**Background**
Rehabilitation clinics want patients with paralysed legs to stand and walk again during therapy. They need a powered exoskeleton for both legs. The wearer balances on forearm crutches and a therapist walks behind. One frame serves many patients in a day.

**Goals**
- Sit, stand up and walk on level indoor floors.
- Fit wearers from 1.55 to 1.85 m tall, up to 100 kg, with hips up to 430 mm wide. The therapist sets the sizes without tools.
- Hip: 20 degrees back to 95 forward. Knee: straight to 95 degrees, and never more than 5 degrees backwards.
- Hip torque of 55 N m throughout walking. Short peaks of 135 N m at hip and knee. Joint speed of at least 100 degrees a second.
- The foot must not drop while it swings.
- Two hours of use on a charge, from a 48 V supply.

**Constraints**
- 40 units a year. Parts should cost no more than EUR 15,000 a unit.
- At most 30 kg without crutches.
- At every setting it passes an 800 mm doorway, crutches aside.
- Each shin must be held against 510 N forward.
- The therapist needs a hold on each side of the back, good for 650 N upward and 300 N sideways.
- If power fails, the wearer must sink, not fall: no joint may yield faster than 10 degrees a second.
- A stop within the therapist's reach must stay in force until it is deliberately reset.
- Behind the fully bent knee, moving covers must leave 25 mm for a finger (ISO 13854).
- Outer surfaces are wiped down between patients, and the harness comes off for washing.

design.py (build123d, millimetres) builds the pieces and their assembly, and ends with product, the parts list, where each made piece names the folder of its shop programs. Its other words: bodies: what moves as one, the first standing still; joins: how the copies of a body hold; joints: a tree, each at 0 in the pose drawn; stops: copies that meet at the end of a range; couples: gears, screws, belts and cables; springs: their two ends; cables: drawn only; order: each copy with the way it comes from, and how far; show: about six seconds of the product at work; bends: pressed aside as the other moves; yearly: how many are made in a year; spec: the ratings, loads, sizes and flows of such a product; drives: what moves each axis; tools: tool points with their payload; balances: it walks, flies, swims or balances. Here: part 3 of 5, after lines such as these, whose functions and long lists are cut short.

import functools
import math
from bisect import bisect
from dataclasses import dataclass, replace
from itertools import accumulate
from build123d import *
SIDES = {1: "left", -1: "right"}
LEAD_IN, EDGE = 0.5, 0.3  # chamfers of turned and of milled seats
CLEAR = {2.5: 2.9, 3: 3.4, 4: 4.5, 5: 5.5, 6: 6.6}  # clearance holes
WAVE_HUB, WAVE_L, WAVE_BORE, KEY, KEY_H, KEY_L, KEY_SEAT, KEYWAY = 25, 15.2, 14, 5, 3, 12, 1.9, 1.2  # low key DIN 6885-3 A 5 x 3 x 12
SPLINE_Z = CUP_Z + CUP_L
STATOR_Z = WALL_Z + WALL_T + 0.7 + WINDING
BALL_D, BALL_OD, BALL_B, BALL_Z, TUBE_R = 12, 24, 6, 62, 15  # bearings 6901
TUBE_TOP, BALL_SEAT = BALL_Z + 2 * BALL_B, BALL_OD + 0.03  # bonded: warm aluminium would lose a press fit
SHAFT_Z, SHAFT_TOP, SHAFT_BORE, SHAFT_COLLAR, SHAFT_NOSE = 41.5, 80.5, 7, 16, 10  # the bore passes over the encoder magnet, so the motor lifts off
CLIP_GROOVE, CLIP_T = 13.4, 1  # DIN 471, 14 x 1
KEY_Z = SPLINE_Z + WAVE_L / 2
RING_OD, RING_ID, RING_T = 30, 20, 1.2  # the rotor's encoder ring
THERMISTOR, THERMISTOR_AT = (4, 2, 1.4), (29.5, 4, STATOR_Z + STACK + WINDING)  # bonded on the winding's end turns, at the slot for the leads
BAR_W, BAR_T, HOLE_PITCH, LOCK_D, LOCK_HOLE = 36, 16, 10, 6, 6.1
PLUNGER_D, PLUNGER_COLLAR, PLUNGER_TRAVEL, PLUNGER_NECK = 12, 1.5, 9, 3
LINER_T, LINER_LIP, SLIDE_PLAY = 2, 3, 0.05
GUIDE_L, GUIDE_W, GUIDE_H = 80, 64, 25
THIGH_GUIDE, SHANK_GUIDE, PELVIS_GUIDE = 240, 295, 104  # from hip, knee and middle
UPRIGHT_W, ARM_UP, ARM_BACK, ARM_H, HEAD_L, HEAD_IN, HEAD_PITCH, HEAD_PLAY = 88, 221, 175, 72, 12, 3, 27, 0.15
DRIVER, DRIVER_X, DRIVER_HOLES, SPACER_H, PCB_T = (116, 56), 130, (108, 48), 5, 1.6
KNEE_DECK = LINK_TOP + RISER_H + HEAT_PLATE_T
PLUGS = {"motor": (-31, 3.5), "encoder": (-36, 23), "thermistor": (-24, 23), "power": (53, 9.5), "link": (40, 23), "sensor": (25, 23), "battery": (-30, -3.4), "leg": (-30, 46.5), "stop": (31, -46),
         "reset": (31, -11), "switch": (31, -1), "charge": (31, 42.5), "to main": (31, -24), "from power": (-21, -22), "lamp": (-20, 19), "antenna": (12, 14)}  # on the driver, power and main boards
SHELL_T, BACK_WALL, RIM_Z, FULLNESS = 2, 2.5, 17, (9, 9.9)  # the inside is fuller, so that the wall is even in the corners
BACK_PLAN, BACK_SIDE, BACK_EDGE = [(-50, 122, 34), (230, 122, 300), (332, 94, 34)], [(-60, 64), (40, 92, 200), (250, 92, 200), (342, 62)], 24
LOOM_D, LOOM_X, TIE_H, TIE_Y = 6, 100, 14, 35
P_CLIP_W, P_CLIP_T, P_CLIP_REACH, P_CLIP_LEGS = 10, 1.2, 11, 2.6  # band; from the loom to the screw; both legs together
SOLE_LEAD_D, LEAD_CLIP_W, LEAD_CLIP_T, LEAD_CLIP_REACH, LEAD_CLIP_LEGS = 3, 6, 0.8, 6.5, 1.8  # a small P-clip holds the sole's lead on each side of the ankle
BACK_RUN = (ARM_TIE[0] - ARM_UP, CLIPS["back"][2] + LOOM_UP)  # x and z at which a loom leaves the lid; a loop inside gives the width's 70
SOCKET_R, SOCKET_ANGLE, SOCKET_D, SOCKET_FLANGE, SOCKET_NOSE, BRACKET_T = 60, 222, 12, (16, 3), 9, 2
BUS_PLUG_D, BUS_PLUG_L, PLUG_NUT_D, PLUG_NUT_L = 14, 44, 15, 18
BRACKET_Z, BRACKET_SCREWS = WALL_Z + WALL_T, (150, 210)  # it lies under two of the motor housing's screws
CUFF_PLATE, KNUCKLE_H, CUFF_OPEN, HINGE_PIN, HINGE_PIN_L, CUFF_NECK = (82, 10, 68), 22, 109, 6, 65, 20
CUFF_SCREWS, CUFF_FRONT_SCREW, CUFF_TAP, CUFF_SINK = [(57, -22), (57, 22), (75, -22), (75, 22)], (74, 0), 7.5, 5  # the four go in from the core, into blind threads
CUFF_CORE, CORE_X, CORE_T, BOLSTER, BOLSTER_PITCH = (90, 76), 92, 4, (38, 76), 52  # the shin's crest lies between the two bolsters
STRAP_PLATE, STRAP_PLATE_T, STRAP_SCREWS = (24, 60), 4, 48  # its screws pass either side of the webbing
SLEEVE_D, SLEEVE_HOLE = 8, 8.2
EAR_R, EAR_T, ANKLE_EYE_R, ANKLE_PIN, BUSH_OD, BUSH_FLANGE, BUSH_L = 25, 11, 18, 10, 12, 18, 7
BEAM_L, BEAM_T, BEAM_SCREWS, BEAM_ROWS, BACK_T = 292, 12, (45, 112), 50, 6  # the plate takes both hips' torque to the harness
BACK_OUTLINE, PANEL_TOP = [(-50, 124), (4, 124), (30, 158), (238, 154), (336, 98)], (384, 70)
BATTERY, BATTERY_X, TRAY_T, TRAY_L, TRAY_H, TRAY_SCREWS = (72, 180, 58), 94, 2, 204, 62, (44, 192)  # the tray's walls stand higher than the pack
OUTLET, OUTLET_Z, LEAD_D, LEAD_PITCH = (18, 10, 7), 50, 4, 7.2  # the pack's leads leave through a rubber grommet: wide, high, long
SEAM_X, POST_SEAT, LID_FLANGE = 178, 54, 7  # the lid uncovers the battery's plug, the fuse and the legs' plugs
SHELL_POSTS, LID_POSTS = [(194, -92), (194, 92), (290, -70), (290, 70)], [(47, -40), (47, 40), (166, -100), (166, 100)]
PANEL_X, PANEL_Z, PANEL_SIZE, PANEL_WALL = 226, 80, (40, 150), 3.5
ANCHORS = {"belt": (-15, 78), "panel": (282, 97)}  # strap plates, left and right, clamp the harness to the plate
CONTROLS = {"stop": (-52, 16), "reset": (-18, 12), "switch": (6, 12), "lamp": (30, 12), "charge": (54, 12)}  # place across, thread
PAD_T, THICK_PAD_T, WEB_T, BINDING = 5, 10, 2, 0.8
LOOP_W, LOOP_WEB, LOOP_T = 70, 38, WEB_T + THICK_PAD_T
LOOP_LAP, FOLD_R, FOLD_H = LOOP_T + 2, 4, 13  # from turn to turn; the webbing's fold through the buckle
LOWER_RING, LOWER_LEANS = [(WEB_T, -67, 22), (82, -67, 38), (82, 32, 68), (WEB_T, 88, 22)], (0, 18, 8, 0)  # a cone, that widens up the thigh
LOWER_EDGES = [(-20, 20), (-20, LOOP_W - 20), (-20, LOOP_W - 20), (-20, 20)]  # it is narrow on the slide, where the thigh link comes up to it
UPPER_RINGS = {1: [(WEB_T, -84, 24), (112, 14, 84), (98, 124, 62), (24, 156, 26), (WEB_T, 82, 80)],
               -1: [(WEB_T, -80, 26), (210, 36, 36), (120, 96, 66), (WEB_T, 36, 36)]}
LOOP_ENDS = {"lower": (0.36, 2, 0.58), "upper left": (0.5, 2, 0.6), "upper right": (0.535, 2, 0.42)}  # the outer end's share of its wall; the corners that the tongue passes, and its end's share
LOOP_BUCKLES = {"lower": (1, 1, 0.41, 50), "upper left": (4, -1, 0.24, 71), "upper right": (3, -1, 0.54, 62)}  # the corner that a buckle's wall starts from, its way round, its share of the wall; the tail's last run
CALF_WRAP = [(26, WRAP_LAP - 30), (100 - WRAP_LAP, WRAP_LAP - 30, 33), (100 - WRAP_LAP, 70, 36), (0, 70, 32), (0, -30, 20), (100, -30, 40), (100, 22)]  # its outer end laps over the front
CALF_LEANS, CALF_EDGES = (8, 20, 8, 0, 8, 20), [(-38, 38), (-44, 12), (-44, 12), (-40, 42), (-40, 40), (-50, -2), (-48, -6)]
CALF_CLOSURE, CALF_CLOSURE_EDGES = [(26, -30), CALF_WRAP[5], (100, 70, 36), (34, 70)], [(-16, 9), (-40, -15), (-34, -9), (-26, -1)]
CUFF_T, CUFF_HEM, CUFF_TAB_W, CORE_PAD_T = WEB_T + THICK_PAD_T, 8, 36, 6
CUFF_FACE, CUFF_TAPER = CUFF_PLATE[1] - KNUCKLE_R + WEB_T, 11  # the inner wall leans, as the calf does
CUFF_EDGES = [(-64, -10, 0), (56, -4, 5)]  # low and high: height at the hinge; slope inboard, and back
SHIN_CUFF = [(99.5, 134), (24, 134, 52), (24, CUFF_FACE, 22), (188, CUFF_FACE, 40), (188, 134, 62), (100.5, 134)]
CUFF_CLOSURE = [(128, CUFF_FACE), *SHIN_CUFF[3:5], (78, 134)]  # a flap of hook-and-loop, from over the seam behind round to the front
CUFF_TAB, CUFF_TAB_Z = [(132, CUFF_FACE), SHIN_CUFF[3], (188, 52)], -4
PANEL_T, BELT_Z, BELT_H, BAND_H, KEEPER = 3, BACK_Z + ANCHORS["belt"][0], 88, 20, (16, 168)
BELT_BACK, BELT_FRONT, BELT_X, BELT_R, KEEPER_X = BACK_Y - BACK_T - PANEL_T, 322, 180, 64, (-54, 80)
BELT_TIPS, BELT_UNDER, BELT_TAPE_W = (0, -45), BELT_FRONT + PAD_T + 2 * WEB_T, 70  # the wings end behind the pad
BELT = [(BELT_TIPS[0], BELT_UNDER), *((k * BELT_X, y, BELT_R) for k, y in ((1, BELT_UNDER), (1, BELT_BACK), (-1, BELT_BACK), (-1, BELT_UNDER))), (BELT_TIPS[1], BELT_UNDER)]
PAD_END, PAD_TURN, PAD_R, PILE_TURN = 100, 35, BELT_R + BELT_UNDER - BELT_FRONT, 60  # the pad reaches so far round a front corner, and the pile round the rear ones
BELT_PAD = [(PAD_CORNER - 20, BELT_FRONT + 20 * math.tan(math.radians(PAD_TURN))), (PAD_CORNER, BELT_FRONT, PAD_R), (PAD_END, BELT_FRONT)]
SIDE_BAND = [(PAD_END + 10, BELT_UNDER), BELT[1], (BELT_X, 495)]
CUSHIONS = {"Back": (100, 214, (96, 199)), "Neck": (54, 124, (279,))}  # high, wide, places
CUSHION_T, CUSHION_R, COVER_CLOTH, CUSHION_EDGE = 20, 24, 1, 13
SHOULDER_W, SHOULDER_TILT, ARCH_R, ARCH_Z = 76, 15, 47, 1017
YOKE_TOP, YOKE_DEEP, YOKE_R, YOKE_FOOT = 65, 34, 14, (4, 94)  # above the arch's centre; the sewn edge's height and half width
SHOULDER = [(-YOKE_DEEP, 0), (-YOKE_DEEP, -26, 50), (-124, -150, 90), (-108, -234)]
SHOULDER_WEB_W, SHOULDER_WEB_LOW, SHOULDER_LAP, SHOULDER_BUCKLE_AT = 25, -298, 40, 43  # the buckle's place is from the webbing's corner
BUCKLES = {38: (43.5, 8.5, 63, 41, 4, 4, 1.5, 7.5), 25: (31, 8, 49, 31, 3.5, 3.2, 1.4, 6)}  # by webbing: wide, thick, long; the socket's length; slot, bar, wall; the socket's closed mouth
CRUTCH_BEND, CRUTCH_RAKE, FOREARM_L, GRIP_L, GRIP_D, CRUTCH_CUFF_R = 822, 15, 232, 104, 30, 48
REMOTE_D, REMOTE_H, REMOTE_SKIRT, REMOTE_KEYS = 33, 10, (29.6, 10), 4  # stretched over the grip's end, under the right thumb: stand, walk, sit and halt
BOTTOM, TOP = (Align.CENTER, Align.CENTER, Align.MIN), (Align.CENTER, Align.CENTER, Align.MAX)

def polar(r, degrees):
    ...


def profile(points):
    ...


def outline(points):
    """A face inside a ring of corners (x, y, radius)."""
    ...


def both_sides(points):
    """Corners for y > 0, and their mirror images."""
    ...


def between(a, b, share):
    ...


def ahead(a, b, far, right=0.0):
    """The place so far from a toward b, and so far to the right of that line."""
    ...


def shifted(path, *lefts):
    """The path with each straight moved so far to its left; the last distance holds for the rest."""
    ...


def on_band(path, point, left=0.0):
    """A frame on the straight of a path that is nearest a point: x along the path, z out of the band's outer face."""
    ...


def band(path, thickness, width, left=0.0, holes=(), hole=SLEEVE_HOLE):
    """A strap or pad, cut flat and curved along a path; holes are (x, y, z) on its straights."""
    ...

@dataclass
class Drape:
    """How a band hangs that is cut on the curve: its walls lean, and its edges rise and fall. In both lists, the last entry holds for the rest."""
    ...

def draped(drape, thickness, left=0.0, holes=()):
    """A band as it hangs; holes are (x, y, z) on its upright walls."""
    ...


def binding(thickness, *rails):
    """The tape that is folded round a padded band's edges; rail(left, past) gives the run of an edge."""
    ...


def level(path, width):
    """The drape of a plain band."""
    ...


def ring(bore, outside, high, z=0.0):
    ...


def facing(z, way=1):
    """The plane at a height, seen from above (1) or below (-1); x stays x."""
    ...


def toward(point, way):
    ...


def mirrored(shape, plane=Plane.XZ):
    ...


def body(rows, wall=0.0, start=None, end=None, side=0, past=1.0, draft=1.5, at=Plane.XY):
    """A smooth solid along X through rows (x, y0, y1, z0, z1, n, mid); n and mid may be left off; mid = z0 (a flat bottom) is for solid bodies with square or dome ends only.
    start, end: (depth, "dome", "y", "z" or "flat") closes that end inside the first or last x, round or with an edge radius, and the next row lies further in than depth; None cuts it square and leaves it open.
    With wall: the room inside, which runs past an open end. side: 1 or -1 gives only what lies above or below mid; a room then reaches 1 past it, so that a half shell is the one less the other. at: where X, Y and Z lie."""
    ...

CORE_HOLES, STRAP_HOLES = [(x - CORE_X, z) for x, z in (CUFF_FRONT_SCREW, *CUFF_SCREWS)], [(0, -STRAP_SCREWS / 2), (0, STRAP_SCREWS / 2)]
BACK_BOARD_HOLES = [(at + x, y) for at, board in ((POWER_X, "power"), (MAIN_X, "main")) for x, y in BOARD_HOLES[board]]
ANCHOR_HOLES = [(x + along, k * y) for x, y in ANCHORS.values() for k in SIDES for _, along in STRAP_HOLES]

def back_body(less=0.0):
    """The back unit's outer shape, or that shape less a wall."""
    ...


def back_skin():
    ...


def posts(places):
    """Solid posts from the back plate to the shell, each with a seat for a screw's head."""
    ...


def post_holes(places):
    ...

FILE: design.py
def make_back_shell():
    with BuildPart() as inside:
        add(posts(SHELL_POSTS))
        with BuildSketch(facing(PANEL_Z - PANEL_WALL)), Locations((PANEL_X, 0)):
            RectangleRounded(PANEL_SIZE[0] + 2 * BACK_WALL, PANEL_SIZE[1] + 2 * BACK_WALL, 5 + BACK_WALL)
        extrude(amount=30)
        add(back_body(BACK_WALL / 2), mode=Mode.INTERSECT)
    with BuildPart() as part:
        add(back_skin())
        split(bisect_by=Plane.YZ.offset(SEAM_X + 0.3), keep=Keep.TOP)
        add(inside.part)
        add(post_holes(SHELL_POSTS), mode=Mode.SUBTRACT)
        with BuildSketch(facing(PANEL_Z)), Locations((PANEL_X, 0)):  # the sunk control panel
            RectangleRounded(*PANEL_SIZE, 5)
        extrude(amount=30, mode=Mode.SUBTRACT)
        for y, d in CONTROLS.values():
            with Locations((PANEL_X, y, PANEL_Z)):
                Hole(d / 2 + 0.15, PANEL_WALL + 1)
        with BuildSketch(facing(PANEL_Z - 22)), Locations((PANEL_X + 42, 0)), GridLocations(8, 64, 4, 2):  # vents
            SlotOverall(44, 3, rotation=90)
        extrude(amount=50, mode=Mode.SUBTRACT)
    return part.part


@functools.cache
def make_battery_lid_left():
    """The lid is too wide for the powder bed: its halves are bonded at a flange."""
    with BuildPart() as inside:
        Box(2 * SEAM_X, 2 * BACK_WALL, 2 * BACK_SIDE[1][1], align=BOTTOM)
        add(back_body(LID_FLANGE), mode=Mode.SUBTRACT)
        add(posts(LID_POSTS))
        with Locations((BATTERY_X, 0, BATTERY[2] - 14)), GridLocations(0, BATTERY[1] - 4, 1, 2):  # ribs over the battery's ends
            Box(6, 32, 70, align=BOTTOM)
        with Locations((BATTERY_X, 0, 0)):
            Box(10, BATTERY[1] + 1, TRAY_T + BATTERY[2] + 0.4, align=BOTTOM, mode=Mode.SUBTRACT)
        add(back_body(BACK_WALL / 2), mode=Mode.INTERSECT)
    with BuildPart() as part:
        add(back_skin())
        split(bisect_by=Plane.YZ.offset(SEAM_X - 0.3), keep=Keep.BOTTOM)
        add(inside.part)
        add(post_holes(LID_POSTS), mode=Mode.SUBTRACT)
        with BuildSketch(facing(-1)), Locations((-5, PELVIS_GUIDE + 14), (-5, -PELVIS_GUIDE - 14)):  # for the guides and their pins
            RectangleRounded(130, 116, 6)
        extrude(amount=BEAM_T + GUIDE_H + 6, mode=Mode.SUBTRACT)
        with BuildSketch(Plane.XZ), Locations((BACK_RUN[0], 0)):  # for the looms
            RectangleRounded(2 * LOOM_D, 2 * (BACK_RUN[1] + LOOM_D), 5)
        extrude(amount=BEAM_L / 2, both=True, mode=Mode.SUBTRACT)
        Box(ARM_H + 2, BEAM_L, 2 * BEAM_T + 2, mode=Mode.SUBTRACT)
        split(bisect_by=Plane.ZX)
    return part.part


def make_battery_lid_right():
    return mirrored(make_battery_lid_left())


# ======== Soft goods
def loop_holes(x):
    return [(x, 0, z) for _, z in STRAP_HOLES]


def wound(ring, name):
    """A loop's path: from its outer end once round, and on inside itself."""
    start, laps, end = LOOP_ENDS[name]
    return shifted([between(*ring[:2], start), *ring[1:], *ring[:laps + 1], between(*ring[laps:laps + 2], end)], *[0] * len(ring), LOOP_LAP)


def from_buckle(ring, name):
    """A ring's corners from the buckle's wall on, the way that the tail lies; that way; and the buckle's mouth."""
    first, way, share, _ = LOOP_BUCKLES[name]
    ring = [(*ring[0][:2], ring[0][2] + 8), *ring[1:]]  # here the webbing steps from the inner turn to the outer
    ring = [ring[(first + way * k) % len(ring)] for k in range(len(ring))]
    return ring, way, between(*ring[:2], share)


def webbing_path(ring, name):
    """From the tail's tip to the buckle, down through the plug's slot, and round the loop to the socket."""
    ring, way, mouth = from_buckle(ring, name)
    fold = ahead(mouth, ring[1], 7)
    tail = shifted([fold, *ring[1:3], ahead(*ring[2:4], LOOP_BUCKLES[name][3])], -way * FOLD_H, -way * (2 * WEB_T + 0.2))
    return [*tail[:0:-1], (*tail[0], FOLD_R), (*fold, FOLD_R), *ring[1:], ring[0], mouth]

def on_cuff(path, leans, less=0.0):
    """The drape of a layer of the shin cuff, that ends so far inside its edges."""
    def height(x, y, z, inboard, back):
        return z + x * math.tan(math.radians(inboard)) + y * math.tan(math.radians(back))
    return Drape(path, [(height(*p[:2], *CUFF_EDGES[0]) + less, height(*p[:2], *CUFF_EDGES[1]) - less) for p in path], leans)


CUFF_HOLES = [(x, CUFF_FACE, z) for x, z in (CUFF_FRONT_SCREW, *CUFF_SCREWS)]
BELT_HOLES = [(k * ANCHORS["belt"][1], BELT_BACK, z) for k in SIDES for _, z in STRAP_HOLES]
WINDOWS = {"shin_cuff_pad": ((CORE_X, CUFF_FACE), CUFF_CORE), "lower_loop_pad": ((WEB_T, 0), STRAP_PLATE[::-1]), "upper_loop_pad": ((WEB_T, 0), STRAP_PLATE)}  # place and size
UPPER_LOOPS = {s: wound(ring, "upper " + SIDES[s]) for s, ring in UPPER_RINGS.items()}
LOWER_LOOP = Drape(wound(LOWER_RING, "lower"), [between(*LOWER_EDGES[:2], 0.7), *LOWER_EDGES[1:], *LOWER_EDGES[:3]], [*LOWER_LEANS, *LOWER_LEANS[:3]])
LOWER_WEB_IN = (LOOP_W - LOOP_WEB * math.cos(math.radians(LOWER_LEANS[1]))) / 2
LOWER_WEB = [(low + inside, high - inside) for (low, high), inside in zip(LOWER_EDGES, (7.5, LOWER_WEB_IN, LOWER_WEB_IN, 7.5))]  # on the slide it narrows between the bindings
LOWER_FOLD = tuple(z - FOLD_H * math.sin(math.radians(LOWER_LEANS[1])) for z in LOWER_WEB[1])  # over the leaning buckle
LOWER_WEBBING = Drape(webbing_path(LOWER_RING, "lower"), [*(LOWER_WEB[k] for k in (3, 3, 2)), LOWER_FOLD, *(LOWER_WEB[k] for k in (2, 2, 3, 0, 1))],
                      [*(-lean for lean in LOWER_LEANS[:0:-1]), *LOWER_LEANS, *LOWER_LEANS[:2]])
LOWER_HOLES = [(WEB_T, y, 0) for _, y in STRAP_HOLES]
CUFF_LEANS = (0, 0, 0, CUFF_TAPER, 0)
CUFF_TAB_EDGES = [((low + high - CUFF_TAB_W) / 2 + CUFF_TAB_Z, (low + high + CUFF_TAB_W) / 2 + CUFF_TAB_Z) for low, high in on_cuff(CUFF_TAB, ()).edges]
HANDED = {  # drape on the left leg, thickness, how far left of the path, holes
    "lower_loop": (LOWER_LOOP, WEB_T, 0, LOWER_HOLES),
    "lower_loop_pad": (LOWER_LOOP, THICK_PAD_T, WEB_T, ()),
    "lower_webbing": (LOWER_WEBBING, WEB_T, -WEB_T, LOWER_HOLES),
    **{name: (replace(drape, hand=-1), *rest) for name, (drape, *rest) in {
        "calf_wrap": (Drape(CALF_WRAP, CALF_EDGES, CALF_LEANS), PAD_T, 0, loop_holes(0)),
        "calf_closure": (Drape(CALF_CLOSURE, CALF_CLOSURE_EDGES, CALF_LEANS[:3]), WEB_T, -WEB_T, ()),
        "shin_cuff": (on_cuff(SHIN_CUFF, CUFF_LEANS), WEB_T, 0, CUFF_HOLES),
        "shin_cuff_pad": (on_cuff(SHIN_CUFF, CUFF_LEANS), THICK_PAD_T, WEB_T, ()),
        "cuff_wrap": (on_cuff(SHIN_CUFF, CUFF_LEANS, CUFF_HEM), WEB_T, -WEB_T, CUFF_HOLES),
        "cuff_closure": (on_cuff(CUFF_CLOSURE, CUFF_LEANS[2:], CUFF_HEM + 3), WEB_T, -2 * WEB_T, ()),
        "cuff_tab": (Drape(CUFF_TAB, CUFF_TAB_EDGES, CUFF_LEANS[2:4]), WEB_T, -3 * WEB_T, ()),
    }.items()},
}
DRAPES = {(name, s): (replace(drape, hand=s * drape.hand), *rest) for name, (drape, *rest) in HANDED.items() for s in SIDES}
for s, loop in UPPER_LOOPS.items():
    DRAPES["upper_loop", s] = (level(loop, LOOP_W), WEB_T, 0, loop_holes(WEB_T))
    DRAPES["upper_loop_pad", s] = (level(loop, LOOP_W), THICK_PAD_T, WEB_T, ())
    DRAPES["upper_webbing", s] = (level(webbing_path(UPPER_RINGS[s], "upper " + SIDES[s]), LOOP_WEB), WEB_T, 0, ())
YOKE_HALF, YOKE_END = polar(ARCH_R + SHOULDER_W, SHOULDER_TILT)  # where the straps' outer edges leave the yoke
YOKE_CORNER = YOKE_HALF - (YOKE_TOP - YOKE_END) * math.tan(math.radians(SHOULDER_TILT))
YOKE = Drape([(0, YOKE_FOOT[0]), (0, YOKE_TOP, YOKE_R), (-YOKE_DEEP, YOKE_TOP, YOKE_R), (-YOKE_DEEP, YOKE_END)], [(-half, half) for half in (YOKE_FOOT[1], YOKE_CORNER - 8, YOKE_CORNER, YOKE_HALF)])
STRAPS = {s: replace(level(SHOULDER, SHOULDER_W), hand=s, at=Rot(-s * SHOULDER_TILT, 0, 0) * Pos(0, 0, s * (ARCH_R + SHOULDER_W / 2))) for s in SIDES}  # the high edge is the outer one
WEB_CORNER, WEB_ANCHOR = (*ahead(SHOULDER[-1], SHOULDER[-2], -30), 30), (-WEB_T, SHOULDER_WEB_LOW, 8)


def at_buckle(along, out=0.0):
    """A place on a shoulder strap's lowest run, from the buckle's mouth toward the back."""
    return ahead(WEB_CORNER, WEB_ANCHOR, SHOULDER_BUCKLE_AT + along, out)


def shoulder_webbing_path():
    """From its lap on the strap to the plug: out through the inner slot, over the bar, in through the outer one; then up the strap and folded down again."""
    _, thick, long, socket, slot, bar, *_ = BUCKLES[SHOULDER_WEB_W]
    outer = socket - long + bar + (slot - WEB_T) / 2
    inner, over, layer, fold = outer + slot + bar + WEB_T, thick + 2.5 * WEB_T, 2 * WEB_T + 0.2, 2 * WEB_T + 0.4
    run = [ahead(SHOULDER[-2], SHOULDER[-3], 68), SHOULDER[-2], WEB_CORNER, at_buckle(outer)]
    up, down = shifted(run, -layer), shifted([*run[:2], SHOULDER[-1]], -layer - fold)
    return [ahead(SHOULDER[-1], SHOULDER[-2], SHOULDER_LAP), WEB_CORNER, *((*at_buckle(*place), FOLD_R) for place in ((inner, 0), (inner, over), (outer, over))),
            (*up[-1], FOLD_R - WEB_T), *up[-2:0:-1], (*up[0], FOLD_R - WEB_T), (*down[0], FOLD_R - WEB_T), *down[1:]]


def shoulder_tab_path():
    """Round the socket's bar, and on to the back panel."""
    _, thick, _, socket, _, bar, *_ = BUCKLES[SHOULDER_WEB_W]
    slot, over = socket - bar - WEB_T, thick + 3 * WEB_T
    return [at_buckle(socket + 26, 2 * WEB_T + 0.2), (*at_buckle(socket + 9, 2 * WEB_T + 0.2), FOLD_R - WEB_T), *((*at_buckle(*place), FOLD_R) for place in ((socket + 3, over), (slot, over), (slot, 0))),
            WEB_ANCHOR, (-WEB_T, SHOULDER_WEB_LOW + SHOULDER_LAP)]


KEEPER_ARCH = both_sides([(0, 30), (0, SHOULDER_WEB_W / 2 + WEB_T, FOLD_R), (10.8, SHOULDER_WEB_W / 2 + WEB_T, FOLD_R - WEB_T)])
BANDS = {  # path, thickness, width, how far left of the path, holes
    "waist_belt": (BELT, PAD_T, BELT_H, 0, BELT_HOLES),
    "belt_pad": (BELT_PAD, PAD_T, BELT_H, 0, ()),
    "belt_band": (BELT_PAD, WEB_T, BAND_H, -WEB_T, ()),
    "side_band": (SIDE_BAND, WEB_T, BAND_H, -WEB_T, ()),
    "shoulder_webbing": (shoulder_webbing_path(), WEB_T, SHOULDER_WEB_W, -WEB_T, ()),
    "shoulder_tab": (shoulder_tab_path(), WEB_T, SHOULDER_WEB_W, -WEB_T, ()),
    "shoulder_keeper": (KEEPER_ARCH, WEB_T, SHOULDER_WEB_W, 0, ()),
}


def thick_pad(name, s):
    """A plate lies in its window: it clamps the cover itself, and the padding is between it and the wearer."""
    place, size = WINDOWS[name]
    with BuildPart() as part:
        add(draped(*DRAPES[name, s]))
        with Locations(on_band(DRAPES[name, s][0].path, place)):
            Box(*size, 2 * LOOP_T + 1, mode=Mode.SUBTRACT)
    return part.part


def make_lower_loop(s):
    return draped(*DRAPES["lower_loop", s])


def make_lower_loop_pad(s):
    return thick_pad("lower_loop_pad", s)


def make_lower_webbing(s):
    return draped(*DRAPES["lower_webbing", s])


def make_upper_loop(s):
    return draped(*DRAPES["upper_loop", s])


def make_upper_loop_pad(s):
    return thick_pad("upper_loop_pad", s)


def make_upper_webbing(s):
    return draped(*DRAPES["upper_webbing", s])


def make_calf_wrap(s):
    return draped(*DRAPES["calf_wrap", s])


def make_calf_closure(s):
    return draped(*DRAPES["calf_closure", s])


def make_shin_cuff(s):
    return draped(*DRAPES["shin_cuff", s])


def make_shin_cuff_pad(s):
    return thick_pad("shin_cuff_pad", s)


def make_cuff_wrap(s):
    return draped(*DRAPES["cuff_wrap", s])


def make_cuff_closure(s):
    return draped(*DRAPES["cuff_closure", s])


def make_cuff_tab(s):
    return draped(*DRAPES["cuff_tab", s])


def make_waist_belt():
    return band(*BANDS["waist_belt"])


def make_belt_pad():
    return band(*BANDS["belt_pad"])


def make_belt_pile(tip):
    """A wing's facing, from its tip to behind the hip; the side band is let into it."""
    corner = Vector(BELT_X, BELT_BACK - BELT_R + BELT_R * math.tan(math.radians(PILE_TURN / 2)))
    end = corner + Vector(polar(40, 90 + PILE_TURN))
    with BuildPart() as part:
        add(band([(tip, BELT_UNDER), BELT[1], (corner.X, corner.Y, BELT_R), (end.X, end.Y)], WEB_T, BELT_TAPE_W, -WEB_T))
        add(make_side_band(), mode=Mode.SUBTRACT)
    return part.part


def make_belt_band():
    return band(*BANDS["belt_band"])


def make_side_band():
    return band(*BANDS["side_band"])


def make_shoulder_straps():
    """From the arch's centre on the back panel: x back, y up."""
    with BuildPart() as part:
        add(draped(YOKE, PAD_T))
        with BuildSketch(Plane.YZ.offset(-YOKE_DEEP)):
            Polygon((0, 0), (YOKE_END, -YOKE_HALF), (YOKE_END, YOKE_HALF), align=None)
        extrude(amount=PAD_T)
        with Locations(Plane.YZ.offset(-YOKE_DEEP)):
            Hole(ARCH_R, 2 * PAD_T)
        with Locations(*(strap.at for strap in STRAPS.values())):
            add(band(SHOULDER, PAD_T, SHOULDER_W))
    return part.part


def make_shoulder_straps_binding():
    def outer(s, *place):
        return YOKE.rail(s > 0, *place)[:-1] + STRAPS[s].rail(1, *place)[1:]

    def arch(left, past):
        weight = math.sin(math.radians(SHOULDER_TILT))
        return [*STRAPS[1].rail(0, left, past)[::-1], (Vector(left - YOKE_DEEP, (ARCH_R - past) / weight), weight), *STRAPS[-1].rail(0, left, past)]
    return binding(PAD_T, arch, *(functools.partial(outer, s) for s in SIDES))


def make_shoulder_webbing():
    return band(*BANDS["shoulder_webbing"])


def make_shoulder_tab():
    return band(*BANDS["shoulder_tab"])


def make_shoulder_keeper():
    return band(*BANDS["shoulder_keeper"])


def patch(long, wide, thickness, radius=2):
    with BuildPart() as part:
        with BuildSketch():
            RectangleRounded(long, wide, radius)
        extrude(amount=thickness)
    return part.part


def make_core_pad():
    return patch(*CUFF_CORE, CORE_PAD_T, 5)


def make_shin_bolster():
    return patch(*BOLSTER, THICK_PAD_T, 8)


def make_plate_pad():
    return patch(*STRAP_PLATE, CORE_PAD_T, 5)


def make_belt_keeper():
    return patch(*KEEPER, WEB_T)


def make_back_panel():
    with BuildPart() as part:
        with BuildSketch():
            add(outline(both_sides([*((x, y + 2, 12) for x, y in BACK_OUTLINE), (*PANEL_TOP, 30)])))
            with Locations(*ANCHOR_HOLES):
                Circle(SLEEVE_HOLE / 2, mode=Mode.SUBTRACT)
        extrude(amount=PANEL_T)
    return part.part


def cushion(name, less=0.0):
    """A cushion's outer shape, or the shape inside its cover."""
    high, wide, _ = CUSHIONS[name]
    with BuildPart() as part:
        with BuildSketch():
            RectangleRounded(high - 2 * less, wide - 2 * less, CUSHION_R - less)
        extrude(amount=CUSHION_T + COVER_CLOTH - less)
        fillet(part.edges().group_by(Axis.Z)[-1], CUSHION_EDGE - less)
    return part.part


def cushion_cover(name):
    with BuildPart() as part:
        add(cushion(name))
        add(cushion(name, COVER_CLOTH), mode=Mode.SUBTRACT)
    return part.part


def cushion_foam(name):
    high, wide, _ = CUSHIONS[name]
    return patch(high - CUSHION_EDGE, wide - CUSHION_EDGE, CUSHION_T, CUSHION_R - CUSHION_EDGE / 2)


def make_back_cover():
    return cushion_cover("Back")


def make_back_foam():
    return cushion_foam("Back")


def make_neck_cover():
    return cushion_cover("Neck")


def make_neck_foam():
    return cushion_foam("Neck")


# ======== Other bought parts
HEADS = {"ISO4762": {2.5: (4.5, 2), 3: (5.5, 2.5), 4: (7, 3), 5: (8.5, 4), 6: (10, 5)}, "ISO7380": {3: (5.7, 2), 4: (7.6, 2.5), 5: (9.5, 3)},
         "ISO10642": {3: (6.72, 2), 4: (8.96, 2.5), 5: (11.2, 3), 6: (13.44, 4)}}  # head and key


def make_screw(kind, d, length):
    head, key = HEADS[kind][d]
    top = {"ISO4762": d, "ISO7380": 0.55 * d, "ISO10642": 0}[kind]
    shape = {"ISO4762": [(d / 2, 0), (head / 2, 0), (head / 2, top)], "ISO7380": [(d / 2, 0), (head / 2, 0), (0.42 * head, 0.6 * top), (0.25 * head + 0.1, top)],
             "ISO10642": [(d / 2, (d - head) / 2), (head / 2, 0)]}[kind]
    with BuildPart() as part:
        revolve(profile([(0, -length), (d / 2, -length, 0.12 * d), *shape, (0, top)]), Axis.Z)
        with BuildSketch(facing(top)):
            RegularPolygon(key / 2, 6, major_radius=False)
        extrude(amount=-(0.55 if kind == "ISO4762" else 0.35) * d, mode=Mode.SUBTRACT)
    return part.part


def make_nut(d, flats, high):
    with BuildPart() as part:
        with BuildSketch():
            RegularPolygon(flats / 2, 6, major_radius=False)
        extrude(amount=high)
        revolve(profile([(d / 2, 0), (flats / 2, 0), (0.6 * flats, 0.5), (0.6 * flats, high - 0.5), (flats / 2, high), (d / 2, high)]), Axis.Z, mode=Mode.INTERSECT)
    return part.part


def make_cable_grip():
    """A tie on its adhesive post; the loom runs through the origin along x."""
    with BuildPart() as part:
        with Locations((0, 0, -TIE_H)):
            Cylinder(6, 2, align=BOTTOM)
            Box(4, 5, TIE_H, align=BOTTOM)
        with Locations(toward((0, 0, 0), (1, 0, 0))):
            Cylinder(LOOM_D / 2 + 1.5, 4)
            Hole(LOOM_D / 2 + 0.15)
    return part.part


def p_clip(d, wide, thick, reach, legs, screw):
    """Stands on z = 0; the cable runs along y, and the legs point along x."""
    r, up, bend, upper, end = (d + thick) / 2, d / 2 + thick, 1 + thick / 2, legs - thick / 2, reach + wide / 2
    fall = math.degrees(math.asin((up - upper - bend) / (r + bend)))
    knee = polar(r + bend, fall)[0]
    with BuildPart() as part:
        with BuildLine(Plane.XZ) as path:
            Line((end, thick / 2), (0, thick / 2))
            CenterArc((0, up), r, -90, -270 - fall)
            CenterArc((knee, upper + bend), bend, 180 - fall, 90 + fall)
            Line((knee, upper), (end, upper))
        with BuildSketch(Plane((end, 0, thick / 2), x_dir=(0, 1, 0), z_dir=(-1, 0, 0))):
            Rectangle(wide, thick)
        sweep(path=path.line)
        with Locations((reach, 0)):
            Hole(CLEAR[screw] / 2)
        fillet(part.edges().filter_by(Axis.Z).group_by(Axis.X)[-1], 0.4 * wide)
    return part.part


def make_p_clip():
    return p_clip(LOOM_D, P_CLIP_W, P_CLIP_T, P_CLIP_REACH, P_CLIP_LEGS, 4)


def make_lead_clip():
    return p_clip(SOLE_LEAD_D, LEAD_CLIP_W, LEAD_CLIP_T, LEAD_CLIP_REACH, LEAD_CLIP_LEGS, 3)


def make_dowel(d, length):
    with BuildPart() as part:
        revolve(profile([(0, 0), (d / 2, 0, 0.08 * d), (d / 2, length, 0.08 * d), (0, length)]), Axis.Z)
    return part.part


def make_flanged_bush():
    with BuildPart() as part:
        revolve(profile([(ANKLE_PIN / 2 + 0.02, 1), (BUSH_FLANGE / 2, 1), (BUSH_FLANGE / 2, 0), (BUSH_OD / 2, 0), (BUSH_OD / 2, 1 - BUSH_L, EDGE), (ANKLE_PIN / 2 + 0.02, 1 - BUSH_L)]), Axis.Z)
    return part.part


def make_plunger_body(deep, neck, d=PLUNGER_D, pin=LOCK_D):
    """The smooth body of an index plunger, for bonding into a reamed hole; its collar seats on z = 0."""
    r, bore, collar, stem = d / 2 - 0.02, pin / 2 + 0.03, d / 2 + PLUNGER_COLLAR, pin / 2 + 2
    with BuildPart() as part:
        revolve(profile([(bore, -deep), (r, -deep, LEAD_IN), (r, 0), (collar, 0), (collar, 2, LEAD_IN), (stem, 2), (stem, neck), (bore, neck)]), Axis.Z)
    return part.part


def make_plunger(deep, neck, knob, pin=LOCK_D):
    """Its sprung pin, with the knob."""
    tip = -deep - PLUNGER_TRAVEL
    with BuildPart() as part:
        revolve(profile([(0, tip), (pin / 2, tip, 0.6), (pin / 2, neck), *((r, neck + z, *edge) for r, z, *edge in knob)]), Axis.Z)
    return part.part


ROUND_KNOB, MUSHROOM_KNOB = [(7, 0), (7, 6), (10, 9), (10, 16, 1.5), (0, 16)], [(6.5, 0, 1), (6.5, 12), (10, 15), (10, 19, 1.5), (0, 20)]
GUIDE_WALL, KNUCKLE_WALL = (GUIDE_W - BAR_W) / 2 - LINER_T - 0.2, (CUFF_PLATE[2] - KNUCKLE_H) / 2 - 0.3


def make_side_release_buckle_socket(web):
    wide, high, _, case, slot, bar, wall, mouth = BUCKLES[web]
    deep = case - 1.6 * bar - slot  # the pocket for the prongs
    with BuildPart() as socket:
        with BuildSketch():
            with Locations((-case / 2, 0)):
                RectangleRounded(case, wide, 0.1 * wide)
            for side in (-1, 1):  # bays where fingers reach the prongs
                with Locations((-mouth - 0.45 * (deep - mouth), side * wide * 0.62)):
                    Ellipse(0.42 * (deep - mouth), 0.27 * wide, mode=Mode.SUBTRACT)
        extrude(amount=high)
        with BuildSketch(Plane.XZ):  # side view: thinner towards the strap
            Polygon((0, 0), (0, high), (-deep * 0.7, high), (-case, 0.72 * high), (-case, 0.28 * high), (-deep * 0.7, 0), align=None)
        extrude(amount=wide, both=True, mode=Mode.INTERSECT)
        fillet(socket.faces().sort_by(Axis.Z)[-1].edges() + socket.faces().sort_by(Axis.Z)[0].edges(), 0.06 * high)
        with Locations((-deep / 2, 0, high / 2)):
            Box(deep, 0.84 * wide, high - 2 * wall, mode=Mode.SUBTRACT)
        with Locations((-mouth - 0.43 * (deep - mouth), 0, high / 2)):  # the windows at the sides
            Box(0.86 * (deep - mouth), wide + 1, high - 2 * wall, mode=Mode.SUBTRACT)
        with Locations((-case + bar + slot / 2, 0)):
            Box(slot, web + 1, 3 * high, mode=Mode.SUBTRACT)
    return socket.part


def make_side_release_buckle_plug(web):
    wide, high, long, case, slot, bar, wall, mouth = BUCKLES[web]
    tip, base = case - 1.6 * bar - slot - 1, long - case
    arm, thick = 0.42 * wide - 0.2, 0.09 * wide
    with BuildPart() as plug:
        with BuildSketch(Plane.XY.offset(wall + 0.2)):
            for side in (-1, 1):  # prongs, each with a shoulder behind the socket's mouth
                with BuildLine():
                    Polyline((1, side * (arm - thick)), (1, side * arm), (-mouth - 0.2, side * arm), (-mouth - 0.2, side * wide / 2))
                    Spline((-mouth - 0.2, side * wide / 2), (-0.5 * (mouth + tip), side * 0.47 * wide), (-tip, side * 0.24 * wide))
                    Polyline((-tip, side * 0.24 * wide), (-tip, side * 0.17 * wide), (-0.5 * (mouth + tip), side * (arm - thick)), (1, side * (arm - thick)))
                make_face()
            with Locations((1 - tip * 0.42, 0)):
                Rectangle(tip * 0.84, 0.12 * wide)  # the guide between them
        extrude(amount=high - 2 * wall - 0.4)
        with BuildSketch(Plane.XZ):  # side view of the half that stays outside
            Polygon((0.1, 0), (0.1, high), (0.2 * base, high), (base, 0.7 * high), (base, 0.3 * high), (0.2 * base, 0), align=None)
        extrude(amount=wide / 2, both=True)
        fillet(plug.edges().group_by(Axis.X)[-1].filter_by(Axis.Z), 0.1 * wide)
        with Locations(*[(base - bar - slot / 2 - k * (bar + slot), 0) for k in (0, 1)]):
            Box(slot, web + 1, 3 * high, mode=Mode.SUBTRACT)
    return plug.part


def make_d_ring():
    with BuildPart() as part:
        with BuildSketch():
            add(outline([(-15, 15, 5), (15, 15, 5), (11, -15, 10), (-11, -15, 10)]))
            add(outline([(-11, 11, 2), (11, 11, 2), (7.5, -11, 7), (-7.5, -11, 7)]), mode=Mode.SUBTRACT)
        extrude(amount=4)
    return part.part


def make_battery():
    with BuildPart() as part:
        Box(*BATTERY, align=BOTTOM)
        fillet(part.edges().filter_by(Axis.Y), 5)
    return part.part


def make_battery_grommet():
    with BuildPart() as part:
        add(patch(*OUTLET, 4))
        with GridLocations(LEAD_PITCH, 0, 2, 1):
            Hole(LEAD_D / 2)
    return part.part


def make_panel_part(d, head, high, deep):
    """A threaded barrel with its bezel; the panel's face lies on z = 0."""
    with BuildPart() as part:
        revolve(profile([(0, -deep), (d / 2 - 1.5, -deep), (d / 2 - 1.5, -10), (d / 2, -10), (d / 2, 0), (head / 2, 0), (head / 2, high, 0.8), (0, high)]), Axis.Z)
    return part.part


EMERGENCY_STOP_D = 16  # threaded body in the hole
EMERGENCY_STOP_COLLAR = 20  # collar diameter
EMERGENCY_STOP_COLLAR_H = 5  # collar height
EMERGENCY_STOP_HEAD = 30  # mushroom head diameter
EMERGENCY_STOP_HEAD_H = 14  # head height
EMERGENCY_STOP_RISE = 27  # head's top above the panel, without a key
EMERGENCY_STOP_TRAVEL = 4  # travel to the latch
EMERGENCY_STOP_KEY_D = 0  # lock barrel in the head, 0 for twist release
EMERGENCY_STOP_PANEL = 2  # panel thickness that it is drawn for
EMERGENCY_STOP_MAX_PANEL = 3.5  # thickest panel
EMERGENCY_STOP_NUT = 20  # fixing ring diameter
EMERGENCY_STOP_NUT_H = 4  # fixing ring height
EMERGENCY_STOP_DEEP = 28  # depth behind the panel's front, without solder tabs
EMERGENCY_STOP_BLOCK_W = 8.8  # width of one contact block
EMERGENCY_STOP_BLOCK_L = 17.8  # length of the contact blocks
EMERGENCY_STOP_BLOCKS = 2  # contact blocks side by side
EMERGENCY_STOP_SCREW = 0  # head of a terminal screw, turned from behind (0: solder tabs)
EMERGENCY_STOP_TERM_W = 2.8  # solder tab's width (0: screw terminals)
EMERGENCY_STOP_TERM_T = 0.5  # solder tab's thickness
EMERGENCY_STOP_TERM_L = 6  # solder tab's length


def make_emergency_stop_body():
    with BuildPart() as body:
        Cylinder(EMERGENCY_STOP_COLLAR / 2, EMERGENCY_STOP_COLLAR_H, align=(Align.CENTER, Align.CENTER, Align.MIN))
        fillet(body.edges().group_by(Axis.Z)[-1], 1.2)
        Cylinder(EMERGENCY_STOP_D / 2, EMERGENCY_STOP_MAX_PANEL + EMERGENCY_STOP_NUT_H + 2, rotation=(180, 0, 0), align=(Align.CENTER, Align.CENTER, Align.MIN))
        with Locations((0, 0, EMERGENCY_STOP_COLLAR_H)):
            Cylinder(0.41 * EMERGENCY_STOP_D + 0.15, 2 * EMERGENCY_STOP_TRAVEL + 2, mode=Mode.SUBTRACT)  # the head's stem slides here
    return body.part


def make_emergency_stop_head():
    with BuildPart() as head:
        with Locations((0, 0, EMERGENCY_STOP_RISE - EMERGENCY_STOP_HEAD_H / 2)):
            Cylinder(EMERGENCY_STOP_HEAD / 2, EMERGENCY_STOP_HEAD_H)
        fillet(head.edges().group_by(Axis.Z)[-1], 0.5 * EMERGENCY_STOP_HEAD_H)
        fillet(head.edges().group_by(Axis.Z)[0], 1.5)
        with Locations((0, 0, EMERGENCY_STOP_COLLAR_H - 0.8)):
            Cylinder(0.41 * EMERGENCY_STOP_D, EMERGENCY_STOP_RISE - EMERGENCY_STOP_COLLAR_H - 2, align=(Align.CENTER, Align.CENTER, Align.MIN))
        if EMERGENCY_STOP_KEY_D:
            with Locations((0, 0, EMERGENCY_STOP_RISE - 1)):
                Cylinder(EMERGENCY_STOP_KEY_D / 2, 5, align=(Align.CENTER, Align.CENTER, Align.MIN))
            with Locations((0, 0, EMERGENCY_STOP_RISE + 4)):
                Box(2, 0.55 * EMERGENCY_STOP_KEY_D, 6, mode=Mode.SUBTRACT)  # keyway
        else:
            with BuildSketch(Plane.XY.offset(EMERGENCY_STOP_RISE)):  # arrows that show the way to turn
                for a in (0, 120, 240):
                    SlotArc(CenterArc((0, 0), 0.19 * EMERGENCY_STOP_HEAD, a, 60), 0.035 * EMERGENCY_STOP_HEAD)
                    with Locations(Location((0.19 * EMERGENCY_STOP_HEAD * math.cos(math.radians(a)), 0.19 * EMERGENCY_STOP_HEAD * math.sin(math.radians(a)), 0), (0, 0, a + 30))):
                        RegularPolygon(0.07 * EMERGENCY_STOP_HEAD, 3)
            extrude(amount=-0.7, mode=Mode.SUBTRACT)
    return head.part


def make_emergency_stop_nut():
    with BuildPart() as nut:
        with Locations((0, 0, -EMERGENCY_STOP_PANEL - EMERGENCY_STOP_NUT_H / 2)):
            Cylinder(EMERGENCY_STOP_NUT / 2, EMERGENCY_STOP_NUT_H)
            with PolarLocations(EMERGENCY_STOP_NUT / 2, 12):
                Cylinder(0.05 * EMERGENCY_STOP_NUT, EMERGENCY_STOP_NUT_H, mode=Mode.SUBTRACT)
            Cylinder(EMERGENCY_STOP_D / 2, EMERGENCY_STOP_NUT_H, mode=Mode.SUBTRACT)
    return nut.part


def make_emergency_stop_contacts():
    top = -EMERGENCY_STOP_MAX_PANEL - EMERGENCY_STOP_NUT_H - 2
    with BuildPart() as contacts:
        with Locations((0, 0, top - 3)):
            Box(EMERGENCY_STOP_COLLAR, EMERGENCY_STOP_COLLAR, 6)  # coupling on the body's end
        fillet(contacts.edges().filter_by(Axis.Z), 2)
        with Locations((0, 0, (top - 6 - EMERGENCY_STOP_DEEP) / 2)):
            with GridLocations(EMERGENCY_STOP_BLOCK_W, 0, EMERGENCY_STOP_BLOCKS, 1):
                Box(EMERGENCY_STOP_BLOCK_W - 0.3, EMERGENCY_STOP_BLOCK_L, EMERGENCY_STOP_DEEP + top - 6)
        if EMERGENCY_STOP_SCREW:
            with GridLocations(EMERGENCY_STOP_BLOCK_W, EMERGENCY_STOP_BLOCK_L, EMERGENCY_STOP_BLOCKS, 2):
                with Locations((0, 0, 8 - EMERGENCY_STOP_DEEP)):
                    Box(4.5, 12, 4.5, mode=Mode.SUBTRACT)  # the wire goes in at the block's end
            with GridLocations(EMERGENCY_STOP_BLOCK_W, EMERGENCY_STOP_BLOCK_L - 10, EMERGENCY_STOP_BLOCKS, 2):
                with Locations((0, 0, -EMERGENCY_STOP_DEEP)):
                    Cylinder(EMERGENCY_STOP_SCREW / 2 + 0.5, 6, mode=Mode.SUBTRACT)
                with Locations((0, 0, 2.2 - EMERGENCY_STOP_DEEP)):
                    Cylinder(EMERGENCY_STOP_SCREW / 2, 2.4)  # terminal screw, sunk
                with Locations((0, 0, 1 - EMERGENCY_STOP_DEEP)):
                    Box(EMERGENCY_STOP_SCREW, 1, 1.6, mode=Mode.SUBTRACT)
        else:
            with Locations((0, 0, -EMERGENCY_STOP_DEEP - EMERGENCY_STOP_TERM_L / 2)):
                with GridLocations(EMERGENCY_STOP_BLOCK_W, EMERGENCY_STOP_BLOCK_L - 1.6 * EMERGENCY_STOP_TERM_W, EMERGENCY_STOP_BLOCKS, 2):
                    Box(EMERGENCY_STOP_TERM_W, EMERGENCY_STOP_TERM_T, EMERGENCY_STOP_TERM_L)
    return contacts.part


def make_bus_socket():
    """Its flange lies on z = 0, and its nose points up."""
    r, (flange, high) = SOCKET_D / 2, SOCKET_FLANGE
    with BuildPart() as part:
        revolve(profile([(0, -7), (r, -7, LEAD_IN), (r, 0), (flange / 2, 0), (flange / 2, high, LEAD_IN), (r, high), (r, high + SOCKET_NOSE, LEAD_IN), (0, high + SOCKET_NOSE)]), Axis.Z)
    return part.part


def make_bus_plug_body():
    r = BUS_PLUG_D / 2
    with BuildPart() as part:
        revolve(profile([(0, SOCKET_NOSE), (SOCKET_D / 2, SOCKET_NOSE), (SOCKET_D / 2, PLUG_NUT_L), (r, PLUG_NUT_L), (r, BUS_PLUG_L, 1.5), (0, BUS_PLUG_L)]), Axis.Z)
    return part.part


def make_bus_plug_nut():
    with BuildPart() as part:
        revolve(profile([(SOCKET_D / 2, 0), (PLUG_NUT_D / 2, 0, LEAD_IN), (PLUG_NUT_D / 2, PLUG_NUT_L, LEAD_IN), (SOCKET_D / 2, PLUG_NUT_L)]), Axis.Z)
        with PolarLocations(PLUG_NUT_D / 2, 18):  # the knurl
            Box(0.8, 1, PLUG_NUT_L, align=BOTTOM, mode=Mode.SUBTRACT)
    return part.part


def make_panel_nut(d):
    with BuildPart() as part:
        with BuildSketch():
            RegularPolygon(d / 2 + 1.5, 6, major_radius=False)
            Circle(d / 2, mode=Mode.SUBTRACT)
        extrude(amount=-3)
    return part.part


CRUTCH_SLEEVE, CRUTCH_GRIP = (678, 748), 796
FOREARM = Location((0, 0, CRUTCH_BEND), (0, -CRUTCH_RAKE, 0))
CRUTCH_POST = [(CRUTCH_SLEEVE[1], -16, 16, 16), (CRUTCH_GRIP, -17, 16, 16.5), (CRUTCH_BEND + 4, -17, 12, 14), (864, -24, 0, 12.5), (920, -41, -18, 12.5), (990, -62, -40, 16),
               (1030, -72, -51, 19), (1056, -78, -58, 19)]  # along, back, front, half width
CRUTCH_HANDLE = [(6, 26, 13), (20, 17, 12.5), (34, 14, 12.5), (60, 16.5, 15.5), (88, 14.5, 14)]  # along, half height, half width


def make_crutch_shaft():
    """Three telescoping tubes with their collars, and the jointed rubber foot."""
    with BuildPart() as part:
        revolve(profile([(0, 0), (23, 0), (23, 7, 2), (12, 11), (12, 15), (18, 19), (19, 34), (15, 54, 2), (8, 54), (8, 140), (13, 140, 2), (13, 176, 2), (10, 176), (10, 440), (14, 440, 1),
                         (14, 466, 1), (12, 466), (12, CRUTCH_SLEEVE[1]), (0, CRUTCH_SLEEVE[1])]), Axis.Z)
    return part.part


def make_crutch_sleeve():
    with BuildPart() as part:
        revolve(profile([(12, CRUTCH_SLEEVE[0]), (13, CRUTCH_SLEEVE[0]), (16, CRUTCH_SLEEVE[1] - 20), (16, CRUTCH_SLEEVE[1]), (12, CRUTCH_SLEEVE[1])]), Axis.Z)
    return part.part


@functools.cache
def crutch_post(keep):
    """The neck and forearm post below the buffer's seat, or the buffer above it."""
    with BuildPart() as part:
        add(body([(z, -half, half, back, front, 2) for z, back, front, half in CRUTCH_POST], end=(14, "dome"), draft=0, at=Plane((0, 0, 0), x_dir=(0, 0, 1), z_dir=(1, 0, 0))))
        split(bisect_by=Plane(FOREARM).offset(FOREARM_L - 2), keep=keep)
    return part.part


def make_crutch_head():
    """One moulding: the neck runs on into the forearm post, and the open cuff's wings sweep out of the post."""
    r, top = CRUTCH_CUFF_R, FOREARM_L
    with BuildPart() as cuff:
        with BuildSketch(facing(top + 10)), Locations((r + 2, 0)):
            Circle(r + 3)
            Circle(r, mode=Mode.SUBTRACT)
        extrude(amount=-186)
        with BuildSketch(Plane.YZ):  # from behind
            with BuildLine():
                for k in (1, -1):
                    Spline((k * 8, top - 176), (k * 23, top - 120), (k * (r + 8), top - 74), tangents=((k * 0.12, 1), (k, 0.9)))
                    Polyline((k * (r + 8), top - 74), (k * (r + 8), top + 11), (0, top + 11))
                Line((-8, top - 176), (8, top - 176))
            make_face()
        extrude(amount=3 * r, both=True, mode=Mode.INTERSECT)
        extrude(Plane.XZ * outline([(-5, top - 180), (16, top - 180), (16, top - 98), (76, top - 58, 40), (76, top + 5, 24), (-5, top - 4)]), amount=2 * r, both=True, mode=Mode.INTERSECT)
    with BuildPart() as grip:
        for along, high, wide in CRUTCH_HANDLE:
            with BuildSketch(Plane.YZ.offset(along)), Locations((0, CRUTCH_GRIP)):
                Ellipse(high, wide, rotation=90)
        loft()
        with BuildSketch(Plane.YZ.offset(GRIP_L)), Locations((0, CRUTCH_GRIP)):
            Circle(GRIP_D / 2)
        extrude(amount=CRUTCH_HANDLE[-1][0] - GRIP_L)
        fillet(grip.edges().sort_by(Axis.X)[-1], 4)
    with BuildPart() as part:
        add(crutch_post(Keep.BOTTOM))
        with BuildSketch(Plane(FOREARM * Plane.YZ.offset(-12).location)), Locations((0, top - 52)):  # a flute in the post's back
            Ellipse(5.5, 36)
        extrude(amount=-10, mode=Mode.SUBTRACT)
        add([grip.part, FOREARM * cuff.part])
    return part.part


def make_crutch_cap():
    """The rubber buffer on top of the post."""
    return crutch_post(Keep.TOP)


def make_thumb_remote():
    with BuildPart() as part:
        Cylinder(REMOTE_D / 2, REMOTE_H, align=BOTTOM)
        fillet(part.edges().sort_by(Axis.Z)[-1], 2)
        add(ring(REMOTE_SKIRT[0], REMOTE_D, -REMOTE_SKIRT[1]))
        with Locations(facing(REMOTE_H)), PolarLocations(REMOTE_D / 4, REMOTE_KEYS):
            Cylinder(4, 1, align=BOTTOM)
    return part.part

# ======== Where everything goes, and in which order
PLACES, BODIES, JOINS, JOINTS, COUPLES, STOPS, SPRINGS, DRIVES, BENDS, CABLES, TOOLS = {}, {"back": []}, [], [], [], [], [], [], [], [], []
SCREW_NAMES = {"ISO4762": "Cap screw", "ISO7380": "Button screw", "ISO10642": "Countersunk screw"}
SCREWS = {}
UP, DOWN, FLIP, INBOARD = (0, 0, 1), (0, 0, -1), Rot(180, 0, 0), Plane.YZ.location
FOOT_RAISED = -60
LEG_KG = {"thigh": 10, "shank": 4.7, "foot": 1.5}  # of a wearer of 100 kg, whose trunk stands on these legs and on the crutches


def frame(origin, x_dir, z_dir):
    return Plane(origin, x_dir=x_dir, z_dir=z_dir).location


def spot(at, point=(0, 0, 0)):
    return [round(v, 4) for v in (at * Pos(*point)).position]


def heading(at, way):
    return [round(v, 6) for v in ((at * Pos(*way)).position - at.position).normalized()]


def copy(piece, on, at, *joins):
    """Places a copy of a piece on a body; joins are (other copy, how)."""
    PLACES.setdefault(piece, []).append(at)
    name = f"{piece}-{len(PLACES[piece])}"
    BODIES.setdefault(on, []).append(name)
    JOINS.extend([name, other, how] for other, how in joins)
    return name


def put(copies, at=None, way=UP, travel=60):
    step = {"put": [copies] if isinstance(copies, str) else copies}
    return step if at is None else {**step, "from": heading(at, way), "travel": travel}


def sewn_on(name):
    """Tape, webbing and padding are laid round a band and stitched or stuck to it, for which "wound" is the nearest word"""
    return {"put": [name], "in_place": "wound"}


def group(name, steps, *how):
    return [{"group": name, "steps": steps}, put("@" + name, *how)]


def screws(kind, d, length, on, places):
    piece = f"{SCREW_NAMES[kind]} M{d}x{length}"
    SCREWS[piece] = (kind, d, length)
    return put([copy(piece, on, at) for at in places], places[0], UP, length + 12)


def circle_of(at, pcd, count, start, z, turn=Rot()):
    return [at * Pos(*polar(pcd / 2, start + 360 * k / count), z) * turn for k in range(count)]


def joint(name, kind, on, moves, at, axis, limits=None, **more):
    JOINTS.append({"name": name, "type": kind, "on": on, "moves": moves, "at": spot(at), "axis": list(axis), **({"range": list(limits)} if limits else {}), **more})


def cable(d, *points, finish="black rubber"):
    """Each point is (body, frame, place, direction)."""
    CABLES.append({"d": d, "finish": finish, "through": [[on, spot(at, place), heading(at, way)] for on, at, place, way in points]})


def plug(name, on, at, board_x, floor=0, rises=(22, 0.2), way=DOWN, aside=0):
    """The last points of a lead, over its plug on a board."""
    x, y = PLUGS[name]
    return [(on, at, (board_x + x, y + aside, floor + SPACER_H + PCB_T + rise), way) for rise in rises]


def motor(name, at, fixed):
    """The motor with the wave generator on its shaft."""
    rotor = name + " rotor"
    housing, shaft, hub = copy("Motor housing", fixed, at), copy("Rotor shaft", rotor, at), copy("Rotor hub", rotor, at)
    JOINS.append([hub, shaft, "press"])
    stack = copy("Stator stack", fixed, at * Pos(0, 0, STATOR_Z), (housing, "glue"))
    magnets = copy("Motor rotor", rotor, at * Pos(0, 0, STATOR_Z), (hub, "glue"))
    wave = copy("Wave generator", rotor, at * Pos(0, 0, SPLINE_Z))
    windings = copy("Stator windings", fixed, at * Pos(0, 0, STATOR_Z))
    steps = [put(housing), put([stack, windings], at, UP, 30), put(copy("Winding thermistor", fixed, at * Pos(*THERMISTOR_AT), (windings, "glue")), at, UP, 10), put(shaft, at, DOWN, 40)]
    for seat in (at * Pos(0, 0, BALL_Z + k * BALL_B) for k in range(2)):
        steps.append(put([copy("Rotor bearing outer ring", fixed, seat, (housing, "glue")), copy("Rotor bearing inner ring", rotor, seat, (shaft, "press"))], at, UP, 30))
    steps.append(put(copy("Support washer", rotor, at * Pos(0, 0, TUBE_TOP)), at, UP, 14))
    steps += group(rotor, [put(hub), put(magnets, at, DOWN, 20), put(copy("Encoder ring", rotor, at * Pos(0, 0, SHAFT_TOP - RING_T), (hub, "glue")), at, UP, 8)], at, UP, 30)
    # The key is tight by its tolerance, as are seal, bushes and the ankle's and cuff's pins; they are drawn line to line
    steps += [put(copy("Key", rotor, at * frame((0, WAVE_BORE / 2 - KEY_SEAT, KEY_Z), UP, (0, 1, 0)), (shaft, "press")), at, (0, 1, 0), 8) | {"path": [heading_times(at, (0, 1, 0), 3), heading_times(at, DOWN, 25)]},
              put(wave, at, DOWN, 25), put(copy("Circlip", rotor, at * Pos(0, 0, SPLINE_Z - CLIP_T), (shaft, "snap")), at, DOWN, 8)]
    joint(rotor, "hinge", fixed, rotor, at, (1, 0, 0))
    return steps, stack, magnets, wave


def heading_times(at, way, length):
    return [round(v * length, 4) for v in heading(at, way)]


def bus_end(name, s, on, at):
    """The socket on its bracket, with its plug, and its lead from the knee driver's second link connector."""
    x, y = polar(SOCKET_R, s * SOCKET_ANGLE)
    face = at * Pos(x, y, BRACKET_Z) * FLIP
    round_the_motor = [(on, at, (*polar(r, s * angle), z), (*polar(1, s * (angle + turn)), 0)) for r, angle, z, turn in ((52, 226, 74, 150), (47, 250, 72, 90), (47, 290, 68, 90))]
    cable(3, (on, face, (0, 0, -7), DOWN), *round_the_motor, (on, at, (DRIVER_X, -s * 26, 64), (1, 0, 0)), (on, at, (DRIVER_X + PLUGS["link"][0], -s * PLUGS["link"][1], KNEE_DECK + SPACER_H + PCB_T + 0.2), DOWN))
    bracket = copy("Socket bracket", on, at * Pos(0, 0, BRACKET_Z + BRACKET_T / 2) * Rot(90 - 90 * s, 0, 0) * Pos(0, 0, -BRACKET_T / 2))
    return group(name + " socket", [put(bracket), put(copy("Bus socket", on, face), face, UP, 15), put(copy("Panel nut", on, face * Pos(0, 0, -BRACKET_T)), face, DOWN, 15),
                                    put([copy("Bus plug " + piece, on, face * Pos(0, 0, SOCKET_FLANGE[1])) for piece in ("nut", "body")], face, UP, 15)], at, UP, 70)
